Households and small cafés want to be rid of houseflies near food without poison, sparks, glue or noise. We need a motor-driven table-top fly trap. It feeds the flies on a little honey or sugar water, gathers them by movement too slow to startle them, and holds them alive in a container. The user sees the catch, empties it and washes the container.

The trap stands indoors, runs all day from any USB-A supply and is switched off at night. Bait will be spilt on it, and it must not reach the drive. Fingers and crumbs will sometimes block it. Surfaces that touch bait must come within reach of a cloth without tools.

We plan 200,000 a year. We are a housewares maker with moulding, pressing, die-cutting, printing, welding and hand-assembly lines. Toolmakers and suppliers of motors, electronics, cable, springs, film and fasteners are close by.

| Need | Target or limit |
| --- | --- |
| Footprint, lead apart | within a 210 mm circle |
| Height | 80 mm at most |
| Mass | 350 g at most |
| Supply | 5 V, rated at 3 W; 500 mA at most, also when blocked |
| Speed of anything that closes on a fly | 12 mm/s at most |
| Openings on the fly's way in | 8 mm clear at least |
| Wait for a gathered fly before its way to the container opens | 5 minutes at most |
| Gaps on the way back out | 3 mm at most |
| Container | 0.6 litre at least |
| Hand force to open for cleaning | 25 N at most |
| Blocked for one hour | no damage |
| Pull on the lead | 30 N, none of it on the joints |
| Factory cost | 3.50 euros at most |

---

**What the brief comes down to**

The trap has to close round a fly at walking pace, pass it on, and never leave an open way back. Three loads count: a small running torque, the stalled motor's torque when something blocks the trap, and tugs on lead and switch. I allow 50 N mm for friction and flies. The stall I put at about 1.2 N m on the slow shaft, an estimate still to be tested.

**1. A turning wing, not a closing lid**

A lid hinged at the edge of a 160 mm bait plate rises 160 × sin 45° = 113 mm when half open, which breaks the 80 mm height limit. It also needs a crank or a reversing drive. A clear wing that creeps round over a fixed plate needs neither.

**2. The cover turns and the bait stands still**

A turning plate under a fixed cover would gather flies too. But a 162 mm plate has a running seam of π × 162 = 509 mm, where syrup gets in. So the bait disc is the closed top of the ring frame, with a rim 1.5 mm above it. The same moulding holds the spindle's hub and the motor's bosses, so one mould sets the gear centres.

**3. Fins and comb sweep the fly inward**

- Each of five rows has 13 fins, all arcs about the axis at 3.5 mm pitch. They are 8.5 mm high, 1.3 mm thick at the root and about 1 mm at the tip.
- The cover's comb has 12 teeth midway between the fin circles. It curves the opposite way, so it meets a row's outer end first and the crossing point travels inward.
- Fin and tooth pass with about 0.6 mm on each side, or 0.45 mm when the spindle's 0.15 mm play is taken up.
- A thirteenth tooth, the skid, rides on the rim and keeps the wing level. It stands 0.4 mm further out than the comb's pitch would put it, where the gap to the cover's outer leg would be 3.3 mm, or 0.3 mm too wide.
- The leading ends are bevelled by 25° to shed inward.
- Bait lies in five grooves 6.5 mm wide and 0.8 mm deep.

**4. An airlock with five rooms**

With a fixed floor, holes under every room would stay open for flies to climb back. So the well's floor turns with the cover and has one hole.

- The door in the cover's skirt is 68° wide. The 25 mm hole, centred 22 mm out, spans 69°.
- Their nearest edges are about 96° apart. Five vanes stand 72° apart, so one always parts door from hole.
- A black mask darkens the roof over the hole, and light comes up through a clear chute. The chute narrows to 11 mm and hangs free in the box.

**5. The drive stands beside the catch**

A motor on the axis would put a 30 mm gearbox where the fly hole and chute have to be. Beside the catch it gets its own bay, and the box is a crescent round it.

- A 20-tooth pinion drives the 80-tooth rim of the well's floor, module 1, at 50 mm centres.
- The bought gear motor makes 5 rpm at 6 V. At about 40 mA a 10 ohm resistor drops 0.4 V and a fuse of about 5 ohms 0.2 V, so it turns at 5 × 4.4 / 6 = 3.7 rpm and the cover at 0.92 rpm.
- The motor is rated at 150 N mm, three times the 50 N mm allowed even before the gears help.
- The resistor also caps the current at 5 / 10 = 0.5 A. It costs less than a control board.
- By itself the 1 W resistor could have to take up to 0.5² × 10 = 2.5 W in a stall. So a resettable fuse that trips at 0.2 A sits in series, between lead and switch, and holds it to 0.2² × 10 = 0.4 W in a lasting stall.

**6. One spindle, two keys**

The spindle has a D end for the cover and one for the floor wheel, so door and hole keep their places. Its collar rests on a step in the hub. A sprung tongue with a 0.5 mm barb lets the cover click on and pull off. The tongue lies 90° from the flat, which leaves the flat's driving edge solid along the whole 12.3 mm socket. A slip clutch would add pieces and cost, so the keys take the stall.

**7. Materials and processes**

At 200,000 a year each moulded piece earns its own steel mould.

| Piece | Material | What the process asks |
| --- | --- | --- |
| Ring frame, motor housing, cable clamp | ABS | 1.8 mm main walls on frame and housing; a slide for the switch opening |
| Cover, box, chute | SAN | polished moulds, 1.5 mm main walls, draft |
| Spindle, floor wheel | acetal | low friction; one slide under the barb |
| Pinion | PA6 | cored body; teeth and bore in one mould half |
| Stopper | LDPE | soft enough to click; slides under the nibs |
| Light mask | black PET film | one stroke of a steel-rule die |

The cost limit decides for SAN: polycarbonate is tougher, but dearer. Thin walls also serve the mass limit.

**8. Box, housing and lead**

- Four lugs in the ring's skirt overlap the box's flange by 87.7 − (88 − 0.95) = 0.65 mm, so it clicks in and pulls off. A stopper in its floor allows emptying without that.
- Two screws hold the housing. Four forked ribs straddle its rim and take pushes on the switch and pulls on the lead.
- The clamp leaves a 2.8 mm gap for a 3.5 mm lead.

**Bought parts**

Gear motor with a 6 mm D shaft, snap-in rocker switch (cut-out 19.2 × 13 mm), 10 ohm 1 W resistor, resettable fuse (holds 0.1 A, trips at 0.2 A), closed-end splice, 1 m USB-A lead, and seven 2.9 × 9.5 mm tapping screws.

**Order of assembly**

1. Drop the spindle into the hub. Stick the mask on the cover and click the cover on.
2. Turn the work onto its roof. Fit floor wheel and chute, and hold both with one screw.
3. Press the pinion on the motor's shaft, ease it into mesh and drive two screws.
4. Snap the switch into the housing, lay in the lead and screw down the clamp.
5. Solder the resistor, fuse and wires, and crimp the splice.
6. Screw the housing to its posts, with the wires clear of the gears.
7. Fit the stopper and click in the box.
8. Run one full turn at 5 V; check direction, current and rubbing.

**Check against the brief**

| Target | Verdict |
| --- | --- |
| Footprint | met: 180 mm body, about 183 mm over the rocker, of 210 mm |
| Height | met: 72.2 mm with the mask, of 80 mm |
| Mass | met: about 290 g of 350 g |
| Supply | met: 5 / (10 + 5) = 0.33 A of 0.5 A, or 1.7 W, through resistor and fuse even if the motor's winding had no resistance |
| Speed | met: 2π × 88.5 × 0.92 / 60 = 8.5 mm/s at the outermost edge, of 12 mm/s |
| Openings | met with 9.5 mm over the disc and 11 mm at the chute. The 8 mm between rim and wing is the bare limit, so the wing must be raised by its tolerance |
| Wait | met: every room passes the hole once a turn, about a minute of the 5 allowed |
| Gaps | missed by 8 mm at the chute. The comb keeps the limit: up to 2.5 mm between its teeth, 3.3 − 0.4 = 2.9 mm outside the skid and 2.5 + 0.4 = 2.9 mm inside. But the chute's 11 mm mouth stays open; whether flies keep away from it is to be tested. They need 8 mm to come in by it, so a question to the buyer: may it stay open if they do keep away? If not, it needs a flap |
| Container | met: about 180 cm² × 4.2 cm = 0.75 litre, of 0.6 needed |
| Opening force | to be tested; the cover should need about 15 N, box and stopper are still to be worked out |
| Blocked for an hour | open: the cover's sleeve must be strengthened or the stall torque limited, then tested |
| Lead pull | to be tested |
| Cost | not costed; pieces and labour must be priced before release. Served by the one-piece frame and disc, SAN, the resistor and the absence of a clutch |
| Spilt bait | not shown: the rim and a 1.5 mm kerb on the floor wheel shield the drive; how much syrup they hold back must be worked out |
| Wiping | missed where syrup creeps through the 0.6 mm gap under the well's wall: the floor wheel must come off without a screw. Whether a cloth gets between the fins, 2.2 mm apart, is to be tried |
| All-day running, noise | not shown: the supplier must state the motor's life and sound |

**Trade-offs and open points**

- A stall puts an estimated 50 MPa into the cover's SAN sleeve, of about 70. Many hours of it may craze the sleeve. It must become thicker, or the stall torque be limited.
- Until the fuse trips, the 1 W resistor is overloaded in a stall if fuse and motor winding together are below 5 / √(1 / 10) − 10 = 5.8 ohms. The fuse brings about 5 of them, so the winding would have to be below about 0.8 ohm. The test must show that the fuse trips in time; otherwise a 3 W resistor is needed.
- The fuse adds a part and a joint, and slows the cover by about 4%. After a long block the trap may have to be switched off for a while before it runs again.
- Fruit flies can get out through the running gaps.
- A hard bead of about 4 mm can lodge between comb and fins.
- Only the box may be rinsed; disc and well are wiped.

design.py (build123d, millimetres) builds the pieces and their assembly, and ends with product, the parts list, where each made piece names the folder of its shop programs. Its other words: bodies: what moves as one, the first standing still; joins: how the copies of a body hold; joints: a tree, each at 0 in the pose drawn; holds_by: the pair that keeps a setting, or hand, or load; couples: gears, screws, belts and cables; cables: drawn only; order: each copy with the way it comes from, and how far; show: about six seconds of the product at work; yearly: how many are made in a year; spec: the ratings, loads, sizes and flows of such a product.

FILE: design.py
"""Rotary electric fly trap: a clear wing creeps round over a finned bait disc, and combs feeding flies into a well and down into a box."""
import math

from build123d import *


# The large pieces have their origin on the trap's axis at table height; ring, housing and box have +x toward the motor.
WALL, SHELL = 1.5, 1.8  # gears, cover and box; frame and housing
DRAFT, CUP_DRAFT = 0.6, 1.4  # degrees: bosses, vanes and keys; box and housing
PLAY, RUN, SLIP = 0.3, 0.15, 0.1  # a side: between mouldings that pass each other, in the centre bearing, and on the spindle's keys
DRIVE_ANGLE = 200  # where the motor housing stands

# Ring frame
RING_R, RING_Z, STEP_R, STEP_Z, RING_TOP = 90, 42, 87, 48.3, 61.5
SKIRT_R, SEAT_Z = 88, 46.5  # inside of the skirt, and seat of the box
RIM_SPAN = STEP_R - 13, RING_R + 5  # radii between which all features of the rim lie
LUG_ANGLES, LUG = [side * angle for angle in (60, 135) for side in (1, -1)], 0.95  # lugs that hold the box
FORK_ANGLES = [side * angle for angle in (13, 37) for side in (1, -1)]  # ribs that straddle the housing's rim
POSTS, POST_Z = [(63, side * 43.5) for side in (1, -1)], 36  # posts for the housing
NOTCH_W, NOTCH_Z = 23, 53.6  # where the gears pass through the wall of the motor bay

# The bait disc is the top of the ring frame, in one moulding with it: it stands still, and the cover turns over it.
DISC_R, DISC_Z, ROWS = 81.2, 60, 5
DECK_Z = DISC_Z - SHELL  # its underside
FIN_R, FIN_PITCH, FIN_H, FIN_TAIL_H, FIN_ROOT, FIN_TIP = 39.5, 3.5, 8.5, 4, 1.3, 1
FINS = [  # tail, knee and head of each fin from the inside out, in degrees clockwise from its vane
    (0, 8.5, 17.5), (7.5, 17, 24.5), (14, 24, 30.5), (20.5, 30, 36.5), (26, 36, 42), (32, 41.5, 47.5), (37, 46, 52.5),
    (41.5, 50, 57.5), (46.5, 55, 63), (51, 59.5, 68), (56, 64.5, 74), (61.5, 69.5, 80), (67, 75.5, 88.5)]
RAKE = 0.7  # how far the leading end of a fin or comb tooth leans back
BEVEL, LAND = 25, 0.5  # that end is bevelled on its inner side, and sheds toward the well
GROOVE, GROOVE_W, GROOVE_DEEP = ((48, 11), (59.5, -6), (67, -18.5)), 6.5, 0.8  # centre line as radius and angle
PIP_AT, PIP_R, PIP_H = 0.85, 2.8, 0.6  # a low dome in each groove, by its share of the groove's length
WELL_R, VANE_TOP, VANE_BEADS, HUB_D = 34.5, 69.8, (12, 30), 14.4
WELL_Z, THRUST_Z = 52.9, 56  # foot of the well, and the step in the hub that carries all that turns

# Drive
MODULE, DEDENDUM, BACKLASH = 1, 1.45, 0.3  # 20 degree involute teeth
GATE_TEETH, PINION_TEETH = 80, 20
CENTRES = MODULE * (GATE_TEETH + PINION_TEETH) / 2
GATE_Z, GATE_TOP, GATE_BOSS_D, GATE_BOSS_Z, KERB_R = 47.5, 52.3, 10.6, 45.3, 37  # gate wheel
HOLE_D, GATE_ANGLE = 25, DRIVE_ANGLE + 5.5 * 360 / GATE_TEETH  # its fly hole stays under the mask, opposite the door
HOLE_AT = WELL_R - HOLE_D / 2  # it reaches the wall of the well
STUB_AT, STUB_D = 10, 3.2  # where the wheel's sprue is cut off, clear of all seats
CHUTE_Z, CHUTE_FOOT, SPIGOT_T, MOUTH_D, MOUTH_Z = GATE_Z - PLAY, GATE_BOSS_Z - WALL, 1.2, 11, 32  # chute
KEY_D, KEY_FLAT, FLAT_ANGLE, SPINDLE_TOP = 7.4, 2.5, 155, 71.5  # D ends of the spindle
JOURNAL_D, COLLAR_D, COLLAR_TOP, SPINDLE_Z = 9, 10.2, THRUST_Z + WALL, GATE_BOSS_Z + WALL
TONGUE_T, TONGUE_Z, SLOT_W = 1.6, 62.5, 1.1
BARB, BARB_W, BARB_RAMP, BARB_Z = 0.5, 3, 55, 70.2  # its catch
PINION_Z, PINION_W, PINION_H, GRIP = 47.2, 5.8, 9.2, 0.04  # pinion, and how tight it is a side
SHAFT_D, SHAFT_FLAT, SHAFT_OFFSET = 6, 2.4, 8  # D shaft of the gear motor
MOTOR_X, MOTOR_Z, GEARBOX_D, GEARBOX_H = CENTRES + SHAFT_OFFSET, 46.5, 30, 13  # gearbox
CAN_D, CAN_H, TERMINAL_Y = 24.4, 12.3, 8  # 300-size motor can
EARS, EAR_Z, EAR_T, EAR_HOLE_D = [(MOTOR_X, side * 19.5) for side in (1, -1)], 44, 2, 3.2
SCREW_D, SCREW_L, PILOT_D, CLEAR_D, BOSS_D = 2.9, 9.5, 2.3, 3.4, 6.2  # tapping screws ST2.9

# Cover and mask
ROOF_R, ROOF_Z, BRIM_R, WING_Z, WING_STEP = 36.5, 72, 38, 69.5, 0.4
SCREEN_R, SCREEN_Z, DOOR = 35.4, 60.7, (-4, 64)  # the skirt round the well, and the angles of its opening
ENTRY_EDGE, COMB_EDGE = ((-38, 0), (-33, 38.5), (-20, 63), (-3, 78)), ((63, 50.5), (64, 33), (49.5, -2), (34, -16.5))
CREASE_AT, CREASE_R = (31, -10), 59  # arc along which the wing steps up
PIN_MARKS = ((44, 130), (67, 99), (45, 66), (82, 66), (68, 48), (57, 32), (41, 14))  # ejector marks, radius and angle
COMB_ANGLES, COMB_L, SKID_L = (-2, 6, 12, 17, 21.5, 25.5, 29.5, 33.5, 37.5, 42, 47, 52, 56), 9, 18  # the last tooth is the skid
SKID_SHIFT = 0.4  # outward from the comb's pitch, so that the gaps on both sides of the skid stay under 3 mm
COMB_Z, COMB_ROOT, COMB_TIP = 61, 1.25, 1
DIMPLE_D, DIMPLE_Z, SLEEVE_D = 10, 69.8, 11.6
LEG_ANGLE, LEG_W, LEG_R, LEG_TAPER = 63, 43, 88.5, 3
LEG_Z = 60.5  # the leg hangs free beside the rim
MASK_R, MASK_HOLE_R, MASK_T, MASK_GAP, MASK_ANGLE = 35.5, 5.2, 0.2, 138, 70

# Box, stopper and motor housing
CUP_R, FLOOR_Z, LENS_X, BITE_R = 86.3, 3, 126, 87.5  # the walls between housing and box are arcs about LENS_X
BOX_TIP, HOUSING_TIP, CUP_EDGE = 3.5, 4.2, 1  # corner radii
RIM_R = SKIRT_R - PLAY  # flange of the box
RIB_ANGLE, FOOT_R, FOOT_D = 88, 63, 7.4  # two ribs and three feet
SCAR_FLAT = 0.6  # on the flange, so that the scar of the gate clears the skirt
STOPPER_AT, STOPPER_D, STOPPER_H, FLANGE_D = (67, 116.5), 20.6, 10, 24
NIB, NIB_RAMP, NAIL_GAP = 0.35, 30, 0.9  # catch on the stopper, and room for a fingernail over its flange
HOUSING_TOP, HOUSING_FOOT_X = SEAT_Z - PLAY, 77
VENT_D, VENT_PITCH = 3, 6
SWITCH_ANGLE, SWITCH_R, SWITCH_Z, PAD_W, PAD_Z, TILT = 23.5, 86.3, 33.9, 25, 25.1, 14
BEZEL, CUT_OUT, PANEL_T = (21, 15, 2), (19.2, 13), 1.4  # snap-in rocker switch 21 x 15 and its standard cut-out
SWITCH_DEEP, TAB_L, TAB_PITCH = 12.5, 7.5, 7
LEAD_ANGLE, LEAD_Z, LEAD_D = -21, 39.7, 3.5  # cable exit
CLAMP_R, CLAMP_PITCH, CLAMP_T, CLAMP_GAP, PEDESTAL_Z = 73, 11, 2.5, 2.8, 32  # cable clamp
RESISTOR_L, RESISTOR_LEAD_D, SPLICE_L = 28, 0.8, 15
FUSE_L, FUSE_LEAD_D, FUSE_D, FUSE_T = 20, 0.5, 7.4, 3.1  # resettable fuse
PLUG_AT = (20, 112)

UP, DOWN = (Align.CENTER, Align.CENTER, Align.MIN), (Align.CENTER, Align.CENTER, Align.MAX)


def polar(r, angle):
    return r * math.cos(math.radians(angle)), r * math.sin(math.radians(angle))


def lean(height, angle=DRAFT):
    return height * math.tan(math.radians(angle))


def polygon(points):
    """A flat outline; a third number rounds that corner."""
    with BuildSketch() as sketch:
        Polygon(*[p[:2] for p in points], align=None)
        for x, y, radius in (p for p in points if len(p) == 3):
            fillet(sketch.vertices().sort_by_distance((x, y, 0))[0], radius)
    return sketch.sketch


def turned(*points, arc=360):
    """A section (r, z) revolved about z; a part turn is centred on +x."""
    with BuildPart() as body:
        with BuildSketch(Plane.XZ.rotated((0, 0, -arc / 2 if arc < 360 else 0))):
            add(polygon(points))
        revolve(axis=Axis.Z, revolution_arc=arc)
    return body.part


def radial(start, end, *points):
    """A side view (y, z) drawn out along x."""
    with BuildPart() as body:
        with BuildSketch(Plane.YZ.offset(start)):
            add(polygon(points))
        extrude(amount=end - start)
    return body.part


def tapered(start, end, z0, width0, z1, width1):
    """A radial slab whose width changes with height."""
    return radial(start, end, (-width0 / 2, z0), (width0 / 2, z0), (width1 / 2, z1), (-width1 / 2, z1))


def blade(r, z0, root, z1, tip, *side):
    """A fin or comb tooth: a tapered arc about the axis, trimmed to its side view, which starts at the root of its leading end."""
    ahead, point = math.copysign(1, side[0][0]), r + root / 2 - LAND
    with BuildPart() as body:
        add(turned((r - root / 2, z0), (r + root / 2, z0), (r + tip / 2, z1), (r - tip / 2, z1), arc=40))
        add(radial(r - 5, r + 2, *side), mode=Mode.INTERSECT)
        end = Plane.XY.offset(z0).rotated((0, 0, math.degrees(math.asin(side[0][0] / r))))
        with BuildSketch(end):
            add(polygon([(point + lean(1, BEVEL), ahead), (point - 3, ahead), (point - lean(4, BEVEL), -4 * ahead)]))
        slant = end.x_dir * (tip - root) / 2 - end.y_dir * ahead * RAKE + end.z_dir * (z1 - z0)
        extrude(amount=slant.length, dir=slant.normalized(), mode=Mode.SUBTRACT)
    return body.part


def gear(teeth):
    """Involute outline with a tooth on +x."""
    pitch = MODULE * teeth / 2
    base, root, tip = pitch * math.cos(math.radians(20)), pitch - DEDENDUM * MODULE, pitch + MODULE
    involute = lambda r: math.tan(math.acos(base / r)) - math.acos(base / r)
    half = lambda r: math.degrees((math.pi * MODULE - BACKLASH) / 4 / pitch + involute(pitch) - involute(max(r, base)))
    with BuildLine() as tooth:
        left, right = (ThreePointArc(*[polar(r, side * half(r)) for r in (root, pitch, tip)]) for side in (-1, 1))
        Line(left @ 1, right @ 1)
        Line(right @ 0, polar(root, 360 / teeth - half(root)))
    return Face(Wire([edge.rotate(Axis.Z, 360 * k / teeth) for k in range(teeth) for edge in tooth.edges()]))


def plan(radius, inner_radius, corner, side):
    """Outline of the housing (a lens, side 1) or of the box (a crescent, side -1)."""
    x = (LENS_X ** 2 + radius ** 2 - inner_radius ** 2) / (2 * LENS_X)
    y = math.sqrt(radius ** 2 - x ** 2)
    with BuildSketch() as sketch:
        with BuildLine():
            ThreePointArc((x, -y), (side * radius, 0), (x, y))
            ThreePointArc((x, y), (LENS_X - inner_radius, 0), (x, -y))
        make_face()
        fillet(sketch.vertices(), corner)
    return sketch.sketch


def cup(outline, top, bottom, edge):
    """A drafted body under an outline, its lower edge rounded."""
    with BuildPart() as body:
        with BuildSketch(Plane.XY.offset(top).reverse()):
            add(outline)
        extrude(amount=top - bottom, taper=CUP_DRAFT)
        fillet(body.faces().sort_by(Axis.Z)[0].edges(), edge)
    return body.part


def boss(root, tip):
    """A drafted boss with the pilot hole of a tapping screw."""
    draft, mouth = lean(abs(tip - root)), PILOT_D / 2 + 0.05
    return turned((mouth, tip), (BOSS_D / 2, tip), (BOSS_D / 2 + draft, root), (mouth - draft, root))


def foot():
    return turned((FOOT_D / 2 - 1.2, 0), (FOOT_D / 2 - 0.1, 0), (FOOT_D / 2, FLOOR_Z), (FOOT_D / 2 - 1.3, FLOOR_Z))


def d_section(d, flat, play=0):
    """A round with a flat on +x."""
    with BuildSketch() as sketch:
        Circle(d / 2 + play)
        with Locations((flat + play, 0)):
            Rectangle(d, d, align=(Align.MIN, Align.CENTER), mode=Mode.SUBTRACT)
    return sketch.sketch


def key(root, tip, play=0):
    """A drafted D end of the spindle; with play, its socket."""
    with BuildPart() as body:
        with BuildSketch(Plane((0, 0, root), (1, 0, 0), (0, 0, tip - root))):
            add(d_section(KEY_D, KEY_FLAT, play))
        extrude(amount=abs(tip - root), taper=DRAFT)
    return body.part


def make_ring_frame():
    channel, rib_top = RING_TOP - SHELL, DISC_Z - 0.1  # roof of the rim's hollow, and where the ribs end in it
    with BuildPart() as row:
        for k, (tail, knee, head) in enumerate(FINS):
            r, middle = FIN_R + k * FIN_PITCH, (tail + head) / 2
            y = lambda angle: polar(r, middle - angle)[1]
            side = (y(head) - RAKE, DISC_Z), (y(tail), DISC_Z), (y(tail) - 0.4, DISC_Z + FIN_TAIL_H, 1.2), (y(knee), DISC_Z + FIN_H, 3), (y(head), DISC_Z + FIN_H, 1.2)
            add(blade(r, DISC_Z, FIN_ROOT, DISC_Z + FIN_H + 0.1, FIN_TIP, *side), rotation=(0, 0, -middle))
    with BuildLine() as groove:
        ThreePointArc(*[polar(*point) for point in GROOVE])
    with BuildPart() as pip:
        with Locations((0, 0, PIP_H)):
            Sphere(PIP_R, align=DOWN)
        split(bisect_by=Plane.XY)
    with BuildPart() as partition:  # parts the motor bay from the catch, and closes round the gears
        with Locations((LENS_X, 0)):
            add(turned((CUP_R - 1.35, rib_top), (CUP_R - 1.2, SEAT_Z), (CUP_R - 0.15, SEAT_Z), (CUP_R, rib_top)))
        Cylinder(STEP_R - 1, RING_TOP, align=UP, mode=Mode.INTERSECT)
        add(tapered(0, CENTRES, SEAT_Z, NOTCH_W + 0.2, NOTCH_Z, NOTCH_W), mode=Mode.SUBTRACT)
    with BuildPart() as ring:  # the raised rim keeps the bait in, and the disc roofs the drive
        add(turned((SKIRT_R + 0.05, RING_Z), (RING_R, RING_Z), (RING_R - 0.1, STEP_Z, 1.4), (STEP_R, STEP_Z, 0.6), (STEP_R - 0.2, RING_TOP, 2.2),
                   (DISC_R + 0.05, RING_TOP, 0.6), (DISC_R, DISC_Z), (WELL_R, DISC_Z), (WELL_R - 0.1, WELL_Z), (WELL_R + SHELL - 0.2, WELL_Z),
                   (WELL_R + SHELL, DECK_Z, 0.6), (DISC_R + SHELL, DECK_Z, 0.6), (DISC_R + SHELL + 0.05, channel, 0.6), (STEP_R - 2, channel, 0.6),
                   (STEP_R - SHELL, SEAT_Z), (SKIRT_R, SEAT_Z)))
        for z, width, mode in ((DECK_Z, GROOVE_W + 2 * WALL, Mode.ADD), (DISC_Z, GROOVE_W, Mode.SUBTRACT)):  # the grooves stand out below
            with BuildSketch(Plane.XY.offset(z)):
                with PolarLocations(0, ROWS):
                    SlotArc(groove.edge(), width)
            extrude(amount=-GROOVE_DEEP, mode=mode)
        floor = DISC_Z - GROOVE_DEEP
        fillet([e for f in ring.faces().filter_by(Plane.XY) if abs(f.center().Z - floor) < 0.01 for e in f.edges()], 0.6)
        with PolarLocations(0, ROWS), Locations(groove.edge() @ PIP_AT + (0, 0, floor)):
            add(pip.part)
        with BuildSketch(Plane.XY.offset(WELL_Z)):  # hub, and vanes with their ejector beads
            Circle(HUB_D / 2 + 0.2)
            with PolarLocations(0, ROWS):
                Rectangle(WELL_R + 0.3, SHELL, align=(Align.MIN, Align.CENTER))
            for r in VANE_BEADS:
                with PolarLocations(r, ROWS):
                    Circle(1.7)
        extrude(amount=VANE_TOP - WELL_Z, taper=DRAFT)
        journal, sleeve = JOURNAL_D / 2 + RUN, SLEEVE_D / 2 + RUN  # the spindle runs in the hub's foot, the cover's sleeve above it
        add(turned((0, WELL_Z), (journal - lean(THRUST_Z - WELL_Z), WELL_Z), (journal, THRUST_Z), (sleeve - lean(VANE_TOP - THRUST_Z), THRUST_Z),
                   (sleeve, VANE_TOP), (0, VANE_TOP)), mode=Mode.SUBTRACT)
        add(partition)
        for angle in LUG_ANGLES:  # ramped both ways, so that the box clicks in and pulls off
            add(turned((SKIRT_R + 0.5, RING_Z), (SKIRT_R + 0.05, RING_Z), (SKIRT_R - LUG, RING_Z + 1.7), (SKIRT_R - LUG, RING_Z + 2),
                       (SKIRT_R + 0.5, RING_Z + 4), arc=6), rotation=(0, 0, angle))
        inner, outer, prong = CUP_R - SHELL - PLAY, CUP_R + PLAY, SEAT_Z - 3
        fork = turned((inner - 2.2, prong), (inner - 0.5, prong), (inner, SEAT_Z), (outer, SEAT_Z), (outer + 0.5, prong), (SKIRT_R + 0.5, prong),
                      (SKIRT_R + 0.5, SEAT_Z + 0.5), (STEP_R - 1, SEAT_Z + 0.5), (STEP_R - 1, rib_top), (inner - 2.4, rib_top), arc=10)
        for angle in FORK_ANGLES:  # they take a push on the switch and a pull on the lead off the posts
            add(fork & tapered(*RIM_SPAN, prong, 1.15, rib_top, 1.5), rotation=(0, 0, angle))
        gusset = turned((DISC_R + 1, SEAT_Z), (STEP_R - 1, SEAT_Z), (STEP_R - 1, rib_top), (DISC_R - 2, rib_top), arc=10)
        for angle in (RIB_ANGLE, -RIB_ANGLE):  # gussets under the rim
            add(gusset & tapered(*RIM_SPAN, SEAT_Z, 1.1, rib_top, 1.4), rotation=(0, 0, angle))
        for places, z in ((EARS, EAR_Z), (POSTS, POST_Z)):
            with Locations(*places):
                add(boss(DECK_Z, z))
        with PolarLocations(0, ROWS):
            add(row.part)
    return ring.part


def make_spindle():  # its collar rests in the hub; one key takes the cover, the other the gate wheel, so that door and hole keep their places
    crest = KEY_D / 2 - lean(DIMPLE_Z - COLLAR_TOP) + BARB
    slot = KEY_D / 2 - lean(TONGUE_Z - COLLAR_TOP) - TONGUE_T
    with BuildPart() as spindle:
        add(turned((0, WELL_Z - PLAY), (JOURNAL_D / 2 - lean(THRUST_Z - WELL_Z + PLAY), WELL_Z - PLAY), (JOURNAL_D / 2, THRUST_Z), (COLLAR_D / 2, THRUST_Z),
                   (COLLAR_D / 2, COLLAR_TOP), (0, COLLAR_TOP)))
        add(key(COLLAR_TOP, SPINDLE_TOP))
        add(key(WELL_Z - PLAY, SPINDLE_Z))
        ends = spindle.faces().filter_by(Plane.XY).sort_by(Axis.Z)
        chamfer([edge for end in (ends[0], ends[-1]) for edge in end.edges().filter_by(GeomType.CIRCLE)], 0.4)
        # A slot frees the tongue on the key's idle side, so that the driving edge of the flat is solid from end to end.
        add(radial(-KEY_D, KEY_D, (slot - SLOT_W, TONGUE_Z, 0.4), (slot, TONGUE_Z, 0.4), (slot + 0.1, SPINDLE_TOP), (slot - SLOT_W - 0.1, SPINDLE_TOP)), mode=Mode.SUBTRACT)
        barb = turned((crest - lean(0.5, BARB_RAMP), BARB_Z - 0.5), (crest, BARB_Z), (crest, BARB_Z + 0.2), (crest - BARB - 0.2, SPINDLE_TOP), (crest - 2 * BARB, SPINDLE_TOP), arc=90)
        add(barb & tapered(0, KEY_D, TONGUE_Z, BARB_W, ROOF_Z, BARB_W), rotation=(0, 0, 90))  # ramped both ways
        mouth, end = PILOT_D / 2 + 0.05, TONGUE_Z - WALL
        add(turned((0, SPINDLE_Z), (mouth, SPINDLE_Z), (mouth - lean(end - SPINDLE_Z), end), (0, end)), mode=Mode.SUBTRACT)
    return spindle.part


def make_gate_wheel():  # the floor of the well, which turns with the cover
    web, rim, seat = GATE_TOP - WALL, MODULE * GATE_TEETH / 2 - 3.8, HOLE_D / 2 + SPIGOT_T + 0.2
    with BuildPart() as wheel:
        with BuildSketch(Plane.XY.offset(GATE_Z)):
            add(gear(GATE_TEETH))
        extrude(amount=GATE_TOP - GATE_Z)
        with BuildSketch(Plane.XY.offset(GATE_Z)):  # pockets between rim, ribs and collar
            Circle(rim)
            with PolarLocations(0, 4):
                Rectangle(rim + 1, 1.2, align=(Align.MIN, Align.CENTER), mode=Mode.SUBTRACT)
            with Locations((HOLE_AT, 0)):
                Circle(seat + 1.2, mode=Mode.SUBTRACT)
        extrude(amount=web - GATE_Z, taper=DRAFT, mode=Mode.SUBTRACT)
        add(turned((0, GATE_BOSS_Z), (GATE_BOSS_D / 2 - 0.1, GATE_BOSS_Z), (GATE_BOSS_D / 2, web), (0, web)))
        with Locations((-STUB_AT, 0, GATE_BOSS_Z)):
            Cone(STUB_D / 2, STUB_D / 2 + 0.1, web - GATE_BOSS_Z, align=UP)
        add(turned((KERB_R, GATE_TOP), (KERB_R + 1.1, GATE_TOP), (KERB_R + 1.05, GATE_TOP + WALL), (KERB_R + 0.05, GATE_TOP + WALL)))  # keeps juice off the teeth
        add(key(WELL_Z - PLAY, SPINDLE_Z, SLIP), rotation=(0, 0, FLAT_ANGLE - GATE_ANGLE), mode=Mode.SUBTRACT)
        with Locations((0, 0, GATE_BOSS_Z)):
            Cylinder(CLEAR_D / 2, WALL, align=UP, mode=Mode.SUBTRACT)
        with Locations((HOLE_AT, 0)):  # the fly hole, stepped for the chute's spigot
            add(turned((0, GATE_Z), (seat, GATE_Z), (seat - 0.05, web), (HOLE_D / 2, web), (HOLE_D / 2, GATE_TOP), (0, GATE_TOP)), mode=Mode.SUBTRACT)
    return wheel.part

def make_chute():  # its cup is screwed under the gate wheel's boss, and its spigot sits in the fly hole
    arm, seat, hole, mouth, top = CHUTE_Z - WALL, GATE_BOSS_D / 2 + 0.2, HOLE_D / 2, MOUTH_D / 2, GATE_TOP - WALL - PLAY
    with BuildPart() as chute:
        with Locations((HOLE_AT / 2, 0, arm)):
            Box(HOLE_AT, GATE_BOSS_D, WALL, align=UP)
        add(turned((0, CHUTE_FOOT), (seat + WALL - 0.1, CHUTE_FOOT), (seat + WALL, CHUTE_Z), (0, CHUTE_Z)))
        add(turned((0, CHUTE_FOOT), (CLEAR_D / 2, CHUTE_FOOT), (CLEAR_D / 2, GATE_BOSS_Z), (seat, GATE_BOSS_Z), (seat, CHUTE_Z), (0, CHUTE_Z)), mode=Mode.SUBTRACT)
        with Locations((HOLE_AT, 0)):
            add(turned((0, MOUTH_Z), (mouth + WALL, MOUTH_Z), (hole + SPIGOT_T, CHUTE_Z), (hole + SPIGOT_T - 0.1, top), (0, top)))
            add(turned((0, MOUTH_Z), (mouth, MOUTH_Z), (hole - 0.2, GATE_Z), (hole, top), (0, top)), mode=Mode.SUBTRACT)
    return chute.part


def make_pinion():  # pressed on the shaft; the flat drives it, and the partition's notch lies close over its teeth
    hub, rim, web = SHAFT_D / 2 + 1.6, MODULE * PINION_TEETH / 2 - 3.2, PINION_W - WALL
    with BuildPart() as pinion:
        extrude(gear(PINION_TEETH), PINION_W, dir=(0, 0, 1))
        add(turned((hub, 0), (rim, 0), (rim - 0.1, web), (hub + 0.1, web)), mode=Mode.SUBTRACT)
        add(turned((0, PINION_W), (hub, PINION_W), (hub - 0.1, PINION_H, 1), (0, PINION_H)))
        extrude(d_section(SHAFT_D, SHAFT_FLAT, -GRIP), PINION_H - WALL, mode=Mode.SUBTRACT)
        chamfer(pinion.faces().group_by(Axis.Z)[0].sort_by(SortBy.AREA)[0].inner_wires()[0].edges(), 0.4)
    return pinion.part

def make_cover():
    top, sleeve, lip = WING_Z + WALL, SLEEVE_D / 2, FIN_R - FIN_PITCH / 2 + COMB_TIP / 2
    with BuildSketch() as wing:
        with BuildLine():
            half = math.degrees(math.asin(LEG_W / 2 / LEG_R))
            leg = CenterArc((0, 0), LEG_R, LEG_ANGLE - half, 2 * half)
            Spline(*ENTRY_EDGE, leg @ 1)
            Spline(leg @ 0, *COMB_EDGE)
            Polyline(COMB_EDGE[-1], (0, 0), ENTRY_EDGE[0])
        make_face()
    with BuildPart() as screen:  # the skirt that shuts the well but for one opening
        add(turned((SCREEN_R + 0.1, SCREEN_Z), (SCREEN_R + WALL - 0.1, SCREEN_Z), (SCREEN_R + WALL, WING_Z), (SCREEN_R, WING_Z)))
        door = 2 * polar(SCREEN_R + WALL / 2, (DOOR[1] - DOOR[0]) / 2)[1]
        with Locations(Rot(0, 0, sum(DOOR) / 2)):  # a lip at the comb's end of the door shuts the lane beside the first fin
            add(turned((SCREEN_R + 1, SCREEN_Z), (lip, SCREEN_Z), (lip + 0.1, WING_Z), (SCREEN_R + 1, WING_Z))
                & radial(0, BRIM_R, (-door / 2 - WALL, SCREEN_Z), (0, SCREEN_Z), (0, WING_Z), (-door / 2 - WALL - 0.1, WING_Z)))
            add(tapered(0, BRIM_R, SCREEN_Z, door + 0.6, WING_Z, door), mode=Mode.SUBTRACT)
    with BuildPart() as cover:
        with BuildSketch(Plane.XY.offset(WING_Z)):
            add(wing.sketch)
            Circle(BRIM_R - 0.1)
        extrude(amount=WALL)
        with BuildSketch(Plane.XY.offset(top)):
            add(wing.sketch)
            with Locations(CREASE_AT):
                Circle(CREASE_R, mode=Mode.INTERSECT)
        extrude(amount=WING_STEP)
        add(turned((0, top), (ROOF_R + 0.1, top), (ROOF_R, ROOF_Z, 0.4), (0, ROOF_Z)))
        add(turned((0, WING_Z), (SCREEN_R, WING_Z), (SCREEN_R - 0.6, ROOF_Z - WALL), (0, ROOF_Z - WALL)), mode=Mode.SUBTRACT)
        add(screen)
        add(turned((0, COLLAR_TOP), (sleeve - lean(ROOF_Z - WALL - COLLAR_TOP), COLLAR_TOP, 0.4), (sleeve, ROOF_Z - WALL), (0, ROOF_Z - WALL)))
        add(key(COLLAR_TOP, DIMPLE_Z, SLIP), rotation=(0, 0, FLAT_ANGLE), mode=Mode.SUBTRACT)
        add(turned((0, DIMPLE_Z), (KEY_D / 2 + PLAY, DIMPLE_Z), (DIMPLE_D / 2, ROOF_Z), (0, ROOF_Z)), mode=Mode.SUBTRACT)  # the barb clicks over its floor
        with Locations(*[(*polar(*mark), WING_Z) for mark in PIN_MARKS]):
            Cylinder(2.8, 0.2, align=UP, mode=Mode.SUBTRACT)
        for k, angle in enumerate(COMB_ANGLES):  # one tooth between each two fins; the skid's heel rides on the rim and holds the wing level
            half, heel, toe, shift = (SKID_L / 2, RING_TOP, RING_TOP + 0.6, SKID_SHIFT) if angle == COMB_ANGLES[-1] else (COMB_L / 2, COMB_Z, COMB_Z, 0)
            side = (half, WING_Z + 0.3), (-half, WING_Z + 0.3), (RAKE - half, heel, 1), (half - RAKE, toe, 1)
            add(blade(FIN_R + (k + 0.5) * FIN_PITCH + shift, WING_Z + 0.3, COMB_ROOT, heel - 0.1, COMB_TIP, *side), rotation=(0, 0, angle))
        draft = lean(WING_Z - LEG_Z)
        add(turned((LEG_R - WALL + draft, LEG_Z, 0.6), (LEG_R - draft, LEG_Z), (LEG_R, WING_Z), (LEG_R - 2 * WALL, WING_Z), (LEG_R - WALL, WING_Z - WALL, 2), arc=40)
            & tapered(*RIM_SPAN, LEG_Z, LEG_W - 2 * lean(WING_Z - LEG_Z, LEG_TAPER), WING_Z, LEG_W), rotation=(0, 0, LEG_ANGLE))
    return cover.part


def make_light_mask():
    with BuildPart() as mask:
        with BuildSketch():
            Circle(MASK_R)
            Circle(MASK_HOLE_R, mode=Mode.SUBTRACT)
            with Locations((2, 0)):
                add(polygon([(0, 0), polar(120, -MASK_GAP / 2), polar(120, MASK_GAP / 2)]), mode=Mode.SUBTRACT)
            fillet(vertices().filter_by(lambda v: abs(v.Y) > 1), 1)
        extrude(amount=MASK_T)
    return mask.part


def make_collection_box():
    floor = FLOOR_Z + WALL
    with BuildPart() as box:
        add(cup(plan(CUP_R, BITE_R, BOX_TIP, -1), SEAT_Z, FLOOR_Z, CUP_EDGE))
        with BuildSketch(Plane.XY.offset(SEAT_Z)):  # flange
            add(plan(RIM_R, BITE_R - 0.6, BOX_TIP, -1))
            with Locations((SCAR_FLAT - RIM_R, 0)):
                Rectangle(WALL, RIM_R, align=(Align.MAX, Align.CENTER), mode=Mode.SUBTRACT)
        extrude(amount=-WALL)
        add(cup(plan(CUP_R - WALL, BITE_R + WALL, BOX_TIP - WALL, -1), SEAT_Z, floor, 0.6), mode=Mode.SUBTRACT)
        inside = CUP_R - WALL - lean(SEAT_Z - floor, CUP_DRAFT)
        for angle in (RIB_ANGLE, -RIB_ANGLE):
            rib = turned((inside - 1.5, floor - 0.5), (inside + 0.5, floor - 0.5), (CUP_R - 1, SEAT_Z), (CUP_R - WALL - 1, SEAT_Z), arc=10)
            add(rib & tapered(*RIM_SPAN, FLOOR_Z, 1.7, SEAT_Z, 0.9), rotation=(0, 0, angle))
        with PolarLocations(FOOT_R, 3, start_angle=60):
            add(foot())
        with Locations((*polar(*STOPPER_AT), FLOOR_Z)):
            Cylinder(STOPPER_D / 2, WALL, align=UP, mode=Mode.SUBTRACT)
    return box.part


def make_stopper():
    r, skin, flange = STOPPER_D / 2, 1.1, FLANGE_D / 2
    crest = WALL + NIB / lean(1, NIB_RAMP)
    with BuildPart() as stopper:
        add(turned((r - skin, -NAIL_GAP - skin), (flange, -NAIL_GAP - skin, 0.5), (flange, -NAIL_GAP), (flange - 1, -NAIL_GAP), (flange - 1, 0), (r, 0), (r, WALL),
                   (r - 0.15, STOPPER_H, 2.5), (0, STOPPER_H), (0, STOPPER_H - skin), (r - skin - 0.15, STOPPER_H - skin, 1.4)))
        with PolarLocations(0, 2):  # nibs that click over the box's floor, ramped so that it pulls out again
            add(turned((r - 0.5, WALL), (r, WALL), (r + NIB, crest), (r + NIB, crest + 0.3), (r - 0.5, WALL + 4.5), arc=24))
    return stopper.part


def cable_notch():
    half = LEAD_D / 2 + 0.2
    return radial(CUP_R - 4, RING_R, (-half, LEAD_Z - half, 1.5), (half, LEAD_Z - half, 1.5), (half + 0.5, HOUSING_TOP), (-half - 0.5, HOUSING_TOP))


def make_motor_housing():
    floor, clamp_z = FLOOR_Z + SHELL, LEAD_Z + CLAMP_GAP / 2
    with BuildPart() as housing:
        add(cup(plan(CUP_R, CUP_R, HOUSING_TIP, 1), HOUSING_TOP, FLOOR_Z, CUP_EDGE))
        add(radial(SWITCH_R - 3, SWITCH_R, (0.3 - PAD_W / 2, PAD_Z, 1.5), (PAD_W / 2 - 0.3, PAD_Z, 1.5), (PAD_W / 2, HOUSING_TOP), (-PAD_W / 2, HOUSING_TOP)), rotation=(0, 0, SWITCH_ANGLE))
        add(cup(plan(CUP_R - SHELL, CUP_R - SHELL, HOUSING_TIP - SHELL, 1), HOUSING_TOP, floor, 0.6), mode=Mode.SUBTRACT)
        with Locations(Rot(0, 0, SWITCH_ANGLE)):  # a flat panel behind the switch, and its cut-out
            with Locations(Pos(SWITCH_R - PANEL_T, 0, SWITCH_Z) * Rot(0, DRAFT, 0) * Pos(0, 0, -SWITCH_Z)):
                add(tapered(-4, 0, PAD_Z + 1.5, BEZEL[0], SEAT_Z + 1, BEZEL[0] + 0.6), mode=Mode.SUBTRACT)
            with Locations((SWITCH_R, 0, SWITCH_Z)):
                Box(8, *CUT_OUT, mode=Mode.SUBTRACT)
        with Locations(*POSTS):  # screw wells
            add(turned((0, FLOOR_Z), (5, FLOOR_Z), (4.65, POST_Z), (0, POST_Z)))
            add(turned((0, FLOOR_Z), (3.5, FLOOR_Z), (3.15, POST_Z - EAR_T), (CLEAR_D / 2, POST_Z - EAR_T), (CLEAR_D / 2, POST_Z), (0, POST_Z)), mode=Mode.SUBTRACT)
        for top, width, mode in ((PEDESTAL_Z, BOSS_D + 3.4, Mode.ADD), (PEDESTAL_Z - SHELL, BOSS_D + 0.2, Mode.SUBTRACT)):  # hollow pedestal of the clamp
            with BuildSketch(Plane.XY.offset(FLOOR_Z)):
                with PolarLocations(CLAMP_R, 1, start_angle=LEAD_ANGLE):
                    SlotCenterToCenter(CLAMP_PITCH, width, rotation=90)
            extrude(amount=top - FLOOR_Z, taper=CUP_DRAFT, mode=mode)
        with Locations(Rot(0, 0, LEAD_ANGLE)):  # cable notch, and the clamp's saddle and bosses
            add(cable_notch(), mode=Mode.SUBTRACT)
            with Locations(Pos(CLAMP_R, 0, 0) * Rot(0, 0, 90)):
                add(tapered(-3, 3, PEDESTAL_Z, 1.7, clamp_z - CLAMP_GAP, 1.5))
            with Locations((CLAMP_R, CLAMP_PITCH / 2), (CLAMP_R, -CLAMP_PITCH / 2)):
                add(boss(PEDESTAL_Z, clamp_z))
        with Locations((MOTOR_X, 0, FLOOR_Z)):  # vents
            for k in range(3):
                with PolarLocations(k * VENT_PITCH, max(6 * k, 1)):
                    Cylinder(VENT_D / 2, SHELL, align=UP, mode=Mode.SUBTRACT)
        with Locations((HOUSING_FOOT_X, 0)):
            add(foot())
    return housing.part


def make_cable_clamp():
    with BuildPart() as clamp:
        with BuildSketch():
            SlotCenterToCenter(CLAMP_PITCH, BOSS_D + 1, rotation=90)
            with GridLocations(0, CLAMP_PITCH, 1, 2):
                Circle(CLEAR_D / 2, mode=Mode.SUBTRACT)
        extrude(amount=CLAMP_T)
    return clamp.part


def make_gear_motor():  # bought
    back = -GEARBOX_H - CAN_H
    with BuildPart() as motor:
        add(turned((0, 0), (GEARBOX_D / 2, 0, 1), (GEARBOX_D / 2, -GEARBOX_H, 1), (CAN_D / 2, -GEARBOX_H), (CAN_D / 2, back, 0.8), (3, back), (3, back - 1.2), (0, back - 1.2)))
        with BuildSketch(Plane.XY.offset(EAR_Z - MOTOR_Z)):
            SlotCenterToCenter(2 * EARS[0][1], 7.5, rotation=90)
            with Locations(*[(0, y) for _, y in EARS]):
                Circle(EAR_HOLE_D / 2, mode=Mode.SUBTRACT)
        extrude(amount=-EAR_T)
        with Locations((0, TERMINAL_Y, back), (0, -TERMINAL_Y, back)):
            Box(2.4, 0.4, 2.5, align=DOWN)
        with Locations((-SHAFT_OFFSET, 0)):
            Cylinder(SHAFT_D / 2 + 0.03, 8, align=DOWN, mode=Mode.SUBTRACT)
    return motor.part


def make_motor_shaft():  # bought with the gear motor
    seat = PINION_Z - MOTOR_Z
    with BuildPart() as shaft:
        add(turned((0, -7.9), (SHAFT_D / 2, -7.9), (SHAFT_D / 2, 0.1), (4.5, 0.1), (4.5, seat), (0, seat)))
        extrude(Pos(0, 0, seat) * d_section(SHAFT_D, SHAFT_FLAT), PINION_H - WALL - PLAY)
    return shaft.part


def make_switch_body():  # bought
    length, width = CUT_OUT[0] - PLAY, CUT_OUT[1] - PLAY
    with BuildPart() as body:
        Box(*BEZEL, align=UP)
        fillet(body.edges().filter_by(Axis.Z), 1)
        chamfer(body.faces().sort_by(Axis.Z)[-1].edges(), 0.5)
        Box(length, width, SWITCH_DEEP, align=DOWN)
        with BuildSketch(Plane.XZ):  # snap wings
            Polygon((9.4, -0.8), (10.15, -2.9), (9.4, -8), align=None)
            mirror(about=Plane.YZ)
        extrude(amount=2.9, both=True)
        with Locations((0, 0, -4.6)):
            Box(length - 2, width - 1.4, 10, align=UP, mode=Mode.SUBTRACT)
        with Locations(Location((0, 0, 1), (90, 0, 0))):
            Cylinder(0.65, width - 0.5, mode=Mode.SUBTRACT)
        with Locations((0, 0, -SWITCH_DEEP), (TAB_PITCH, 0, -SWITCH_DEEP)):
            Box(0.8, 4.8, TAB_L, align=DOWN)
    return body.part


def make_switch_rocker():  # bought with the switch; its origin is its pivot
    r, top = 8.3, 1.3
    with BuildPart() as rocker:
        with BuildSketch(Plane.XZ):
            Circle(r)
            Polygon((0, top), (-r, top + lean(r, TILT)), (-r, -2), (r, -2), (r, top + lean(r, TILT)), align=None, mode=Mode.INTERSECT)
        extrude(amount=5.5, both=True)
        Cylinder(0.6, CUT_OUT[1] - 0.9, rotation=(90, 0, 0))
    return rocker.part


def make_resistor():  # bought
    with BuildPart() as resistor:
        Cylinder(RESISTOR_LEAD_D / 2, RESISTOR_L, align=DOWN)
        add(turned((0, -5.5), (1.75, -5.5, 0.8), (1.75, -14.5, 0.8), (0, -14.5)))
    return resistor.part


def make_fuse():  # bought; one of its two leads is bent back past the body, so that they lie in line
    with BuildPart() as fuse:
        Cylinder(FUSE_LEAD_D / 2, FUSE_L, align=DOWN)
        with Locations((0, 0, -FUSE_L / 2)):
            Cylinder(FUSE_D / 2, FUSE_T, rotation=(0, 90, 0))
    return fuse.part


def make_splice():  # bought
    with BuildPart() as splice:
        add(turned((0, 0), (2, 0, 1), (2, 8), (3.2, 10), (3.2, SPLICE_L), (2.7, SPLICE_L), (2.7, 10), (RESISTOR_LEAD_D / 2, 8), (RESISTOR_LEAD_D / 2, 2), (0, 2)))
    return splice.part


def make_plug_grip():  # bought with the lead
    with BuildPart() as grip:
        Box(19, 16, 8, align=(Align.MAX, Align.CENTER, Align.CENTER))
        fillet(grip.edges().filter_by(Axis.X), 2.4)
        with Locations((-23.5, 0, 0)):
            Cone(LEAD_D / 2 + 0.4, LEAD_D / 2 + 1.2, 9, rotation=(0, 90, 0))
        with Locations((0, 0, -1)):  # tongue with the contacts
            Box(11.7, 11.4, 1.9, align=(Align.MIN, Align.CENTER, Align.CENTER))
    return grip.part


def make_plug_shell():  # USB Type-A, 12 x 4.5
    with BuildPart() as shell:
        with BuildSketch(Plane.YZ):
            RectangleRounded(12, 4.5, 0.5)
            Rectangle(11.4, 3.9, mode=Mode.SUBTRACT)
        extrude(amount=12)
    return shell.part


def make_screw():  # bought
    with BuildPart() as screw:
        add(turned((0, -SCREW_L), (0.3, -SCREW_L), (SCREW_D / 2, 2.3 - SCREW_L), (SCREW_D / 2, 0), (2.75, 0), (2.75, 2.4, 1), (0, 2.4)))
        with Locations((0, 0, 2.4)), PolarLocations(0, 2, angular_range=180):
            Box(3, 0.7, 1.4, align=DOWN, mode=Mode.SUBTRACT)
    return screw.part


DRIVE, FLIP = Rot(0, 0, DRIVE_ANGLE), Rot(180, 0, 0)
SWITCH = DRIVE * Rot(0, 0, SWITCH_ANGLE) * Location(Plane((SWITCH_R, 0, SWITCH_Z), (0, -1, 0), (1, 0, 0)))
LEAD = DRIVE * Rot(0, 0, LEAD_ANGLE) * Pos(0, 0, LEAD_Z)
MOTOR = DRIVE * Pos(MOTOR_X, 0, MOTOR_Z)
RESISTOR = SWITCH * Pos(-0.8, -2, 2 - SWITCH_DEEP - TAB_L) * Rot(-90, 0, 0) * Rot(0, 180, 0)
SPLICE = RESISTOR * Pos(0, 0, -RESISTOR_L - 2)
FUSE = SWITCH * Pos(TAB_PITCH + 0.4 + FUSE_LEAD_D / 2, -2, 2 - SWITCH_DEEP - TAB_L) * Rot(-90, 0, 0) * Rot(0, 180, 0)
PINION = DRIVE * Pos(CENTRES, 0, PINION_Z)
PLUG = Pos(*PLUG_AT, 4)

if __name__ == "__main__":
    screw = make_screw()
    assembly = Compound(children=[
        DRIVE * make_ring_frame(),  # Ring frame-1
        Rot(0, 0, FLAT_ANGLE) * make_spindle(),  # Spindle-1
        Rot(0, 0, GATE_ANGLE) * make_gate_wheel(),  # Gate wheel-1
        Rot(0, 0, GATE_ANGLE) * make_chute(),  # Chute-1
        PINION * make_pinion(),  # Pinion-1
        make_cover(),  # Cover-1
        Pos(0, 0, ROOF_Z) * Rot(0, 0, MASK_ANGLE) * make_light_mask(),  # Light mask-1
        DRIVE * make_collection_box(),  # Collection box-1
        DRIVE * Pos(*polar(*STOPPER_AT), FLOOR_Z) * make_stopper(),  # Stopper-1
        DRIVE * make_motor_housing(),  # Motor housing-1
        LEAD * Pos(CLAMP_R, 0, CLAMP_GAP / 2) * make_cable_clamp(),  # Cable clamp-1
        MOTOR * make_gear_motor(),  # Gear motor-1
        DRIVE * Pos(CENTRES, 0, MOTOR_Z) * make_motor_shaft(),  # Motor shaft-1
        SWITCH * make_switch_body(),  # Switch body-1
        SWITCH * Pos(0, 0, 1) * Rot(0, TILT, 0) * make_switch_rocker(),  # Switch rocker-1
        RESISTOR * make_resistor(),  # Resistor-1
        SPLICE * make_splice(),  # Splice-1
        FUSE * make_fuse(),  # Fuse-1
        PLUG * make_plug_grip(),  # USB plug grip-1
        PLUG * make_plug_shell(),  # USB plug shell-1
        *[DRIVE * Pos(*ear, EAR_Z - EAR_T) * FLIP * screw for ear in EARS],  # Screw
        Pos(0, 0, CHUTE_FOOT) * FLIP * screw,  # Screw-3
        *[LEAD * Pos(CLAMP_R, side * CLAMP_PITCH / 2, CLAMP_GAP / 2 + CLAMP_T) * screw for side in (1, -1)],  # Screw
        *[DRIVE * Pos(*post, POST_Z - EAR_T) * FLIP * screw for post in POSTS],  # Screw
    ])


def spot(place, x=0, y=0, z=0):
    return list((place * Pos(x, y, z)).position)


def way(place, x=0, y=0, z=0):
    return list(Vector(spot(place, x, y, z)) - place.position)


def wire(finish, d, *points):
    """A cable through (place, point, direction), each in that place's own coordinates."""
    return {"d": d, "finish": finish, "through": [["frame", spot(place, *point), way(place, *heading)] for place, point, heading in points]}


def made(folder, material, finish):
    return {"folder": folder, "material": material, "finish": finish}


# 5 V less the drops of resistor and fuse gives about 3.7 rpm: cover and gate wheel make 0.92 rpm, and each compartment is emptied once a turn.
GEAR_MOTOR = "gear motor, 300-size can on a 30 mm plastic gearbox, 6 V 0.2 W, 5 rpm, 0.15 N m"
ROCKER = "snap-in rocker switch KCD1, single pole, 3 A"
USB_LEAD = "USB-A plug moulded on a 1 m two-core lead, 5 V 2 A"
CORES, TERMINAL_Z = (CLAMP_R - 6, 0, 0), -GEARBOX_H - CAN_H - 2  # where the lead's jacket ends, and the motor's solder tags
ABOVE, BELOW = [0, 0, 1], [0, 0, -1]

product = {
    "name": "Rotary electric fly trap",
    "yearly": 200000,

    "pieces": {
        "Ring frame": made("ring_frame", "ABS", "white plastic"),
        "Spindle": made("spindle", "acetal (POM)", "white plastic"),
        "Gate wheel": made("gate_wheel", "acetal (POM)", "white plastic"),
        "Chute": made("chute", "SAN", "clear"),
        "Pinion": made("pinion", "PA6", "white plastic"),
        "Cover": made("cover", "SAN", "clear"),
        "Light mask": made("light_mask", "PET", "#3c3d39 plastic"),
        "Collection box": made("collection_box", "SAN", "clear"),
        "Stopper": made("stopper", "LDPE", "#e0344a plastic"),
        "Motor housing": made("motor_housing", "ABS", "white plastic"),
        "Cable clamp": made("cable_clamp", "ABS", "white plastic"),
        "Gear motor": {"bought": GEAR_MOTOR, "material": "steel", "finish": "zinc steel", "grams": 32},  # only the can is steel
        "Motor shaft": {"bought": GEAR_MOTOR, "material": "acetal (POM)", "finish": "white plastic", "grams": 0.5},
        "Switch body": {"bought": ROCKER, "material": "pa66", "finish": "black plastic", "grams": 2.8},
        "Switch rocker": {"bought": ROCKER, "material": "pa66", "finish": "black plastic", "grams": 0.9},
        "Resistor": {"bought": "axial resistor 10 ohm 1 W", "material": "copper leads on a ceramic body", "finish": "beige plastic", "grams": 0.5},
        "Splice": {"bought": "closed-end crimp connector CE-1", "material": "pa66", "finish": "white plastic", "grams": 0.4},
        "Fuse": {"bought": "resettable fuse (PPTC), radial leads, holds 0.1 A, trips at 0.2 A", "material": "copper leads on a polymer body", "finish": "#d9a21b plastic", "grams": 0.3},
        "USB plug grip": {"bought": USB_LEAD, "material": "pvc", "finish": "white plastic", "grams": 6},
        "USB plug shell": {"bought": USB_LEAD, "material": "steel", "finish": "nickel", "grams": 0.9},
        "Screw": {"bought": "TAPPING 2.9x9.5"},
    },
    "bodies": {
        "frame": ["Ring frame-1"],
        "pinion": ["Pinion-1", "Motor shaft-1"],
        "rotor": ["Spindle-1", "Gate wheel-1", "Chute-1", "Screw-3", "Cover-1", "Light mask-1"],
        "rocker": ["Switch rocker-1"],
    },
    "joins": [
        ["Cover-1", "Spindle-1", "snap"],  # it pulls straight off with about 15 N, so that disc and well can be wiped
        ["Pinion-1", "Motor shaft-1", "press"],
        ["Light mask-1", "Cover-1", "glue"],  # the film comes with its own adhesive
        ["Collection box-1", "Ring frame-1", "snap"],  # it pulls off by hand for washing
        ["Stopper-1", "Collection box-1", "snap"],  # it pulls out by hand for emptying
        ["Switch body-1", "Motor housing-1", "snap"],
        ["Resistor-1", "Switch body-1", "solder"],
        ["Fuse-1", "Switch body-1", "solder"],  # the lead's red core is soldered to its other end
        ["Splice-1", "Resistor-1", "crimp"],  # the motor's red wire lies in the same crimp
    ],
    "joints": [
        {"name": "motor", "type": "hinge", "on": "frame", "moves": "pinion", "at": spot(DRIVE, CENTRES, 0, MOTOR_Z), "axis": ABOVE},
        {"name": "rotor", "type": "hinge", "on": "frame", "moves": "rotor", "at": [0, 0, THRUST_Z], "axis": ABOVE},
        {"name": "switch", "type": "hinge", "on": "frame", "moves": "rocker", "at": spot(SWITCH, z=1), "axis": way(SWITCH, y=1),
         "range": [-2 * TILT, 0], "holds_by": ["Switch rocker-1", "Switch body-1"]},
    ],
    "couples": [
        {"follows": "rotor", "drive": "motor", "ratio": -PINION_TEETH / GATE_TEETH, "between": ["Gate wheel-1", "Pinion-1"]},
    ],

    "cables": [  # plug, red core, fuse, switch, resistor, splice, red wire, motor, black core; soldered at the fuse and the motor
        wire("white plastic", LEAD_D, (PLUG, (-28, 0, 0), (-1, 0, 0)), (LEAD, (62, -85, LEAD_D / 2 - LEAD_Z), (0.8, 0.6, 0)),
             (LEAD, (CUP_R + 5, -9, -4), (0, 1, 0.6)), (LEAD, (CUP_R - 1, 0, 0), (-1, 0, 0)), (LEAD, CORES, (-1, 0, 0))),
        wire("red plastic", 1.2, (LEAD, CORES, (-0.5, 0, -1)), (DRIVE, (61, -20, 20), (0, 0.5, -1)), (DRIVE, (65, 4, 11), (0, 1, 0)),
             (FUSE, (0, 0, 2 - FUSE_L), (0, 0, 1))),
        # The motor's two wires lie in loops, long enough to be joined while the housing is off.
        wire("red plastic", 1.2, (SPLICE, (0, 0, 5), (0, 0, 1)), (SPLICE, (1.3, 0, SPLICE_L - 1), (0.3, 0, 1)), (DRIVE, (52, 20, 16), (0, -0.3, -1)),
             (DRIVE, (52, -6, 8), (0.5, -1, 0)), (DRIVE, (59, 0, 8), (0, 1, 0)), (MOTOR, (0, TERMINAL_Y, TERMINAL_Z), (0, 0, 1))),
        wire("black plastic", 1.2, (MOTOR, (0, -TERMINAL_Y, TERMINAL_Z), (0, 0, -1)), (DRIVE, (52, -14, 12), (-0.3, -1, 0)),
             (DRIVE, (54, -27, 14), (0.3, -0.3, 1)), (LEAD, CORES, (0.5, 0, 1))),
    ],
    "order": [
        {"put": ["Ring frame-1"]},
        {"put": ["Spindle-1"], "from": ABOVE, "travel": 30},
        {"group": "cover", "steps": [{"put": ["Cover-1"]}, {"put": ["Light mask-1"], "from": ABOVE, "travel": 10}]},
        {"put": ["@cover"], "from": ABOVE, "travel": 30},
        {"put": ["Gate wheel-1"], "from": BELOW, "travel": 40},  # the work now lies on its roof, which holds the spindle
        {"put": ["Chute-1"], "from": BELOW, "travel": 40},
        {"put": ["Screw-3"], "from": BELOW, "travel": 40},
        {"group": "drive", "steps": [{"put": ["Gear motor-1", "Motor shaft-1"]}, {"put": ["Pinion-1"], "from": ABOVE, "travel": 15}]},
        {"put": ["@drive"], "from": BELOW, "travel": 40},
        {"put": ["Screw-1", "Screw-2"], "from": BELOW, "travel": 30},
        {"group": "resistor", "steps": [{"put": ["Resistor-1"]}, {"put": ["Splice-1"], "from": BELOW, "travel": 20}]},
        {"group": "housing", "steps": [
            {"put": ["Motor housing-1"]},
            {"put": ["Switch body-1", "Switch rocker-1"], "from": way(SWITCH, z=1), "travel": 30},
            {"put": ["Cable clamp-1"], "from": ABOVE, "travel": 40},
            {"put": ["Screw-4", "Screw-5"], "from": ABOVE, "travel": 45},
            {"put": ["@resistor"], "path": [way(SWITCH, z=-8), [0, 0, 45]]},
            {"put": ["Fuse-1"], "path": [way(SWITCH, z=-8), [0, 0, 45]]}]},
        {"put": ["@housing"], "from": BELOW, "travel": 40},
        {"put": ["Screw-6", "Screw-7"], "from": BELOW, "travel": 50},
        {"group": "box", "steps": [{"put": ["Collection box-1"]}, {"put": ["Stopper-1"], "from": BELOW, "travel": 20}]},
        {"put": ["@box"], "from": BELOW, "travel": 50},
        {"put": ["USB plug grip-1", "USB plug shell-1"], "from": [0, 1, 0], "travel": 20},  # it comes on its lead, laid in before the clamp
    ],
    "show": [
        {"move": {"switch": -2 * TILT}, "seconds": 0.4},
        {"move": {"switch": 0}, "seconds": 0.4},
        {"move": {"motor": -360 * GATE_TEETH / PINION_TEETH}, "seconds": 5.5, "steady": True},
    ],
    "spec": {"volts": 5, "watts": 3, "size": [2 * RING_R, None, ROOF_Z], "grams": 290,
             # Torques in N mm: friction and flies on the comb, and the gear motor's rating.
             "work": [{"drive": "motor", "by": "motor", "out": "rotor", "travel": 360 * PINION_TEETH / GATE_TEETH, "newtons": 50, "rated": 150}]},
}
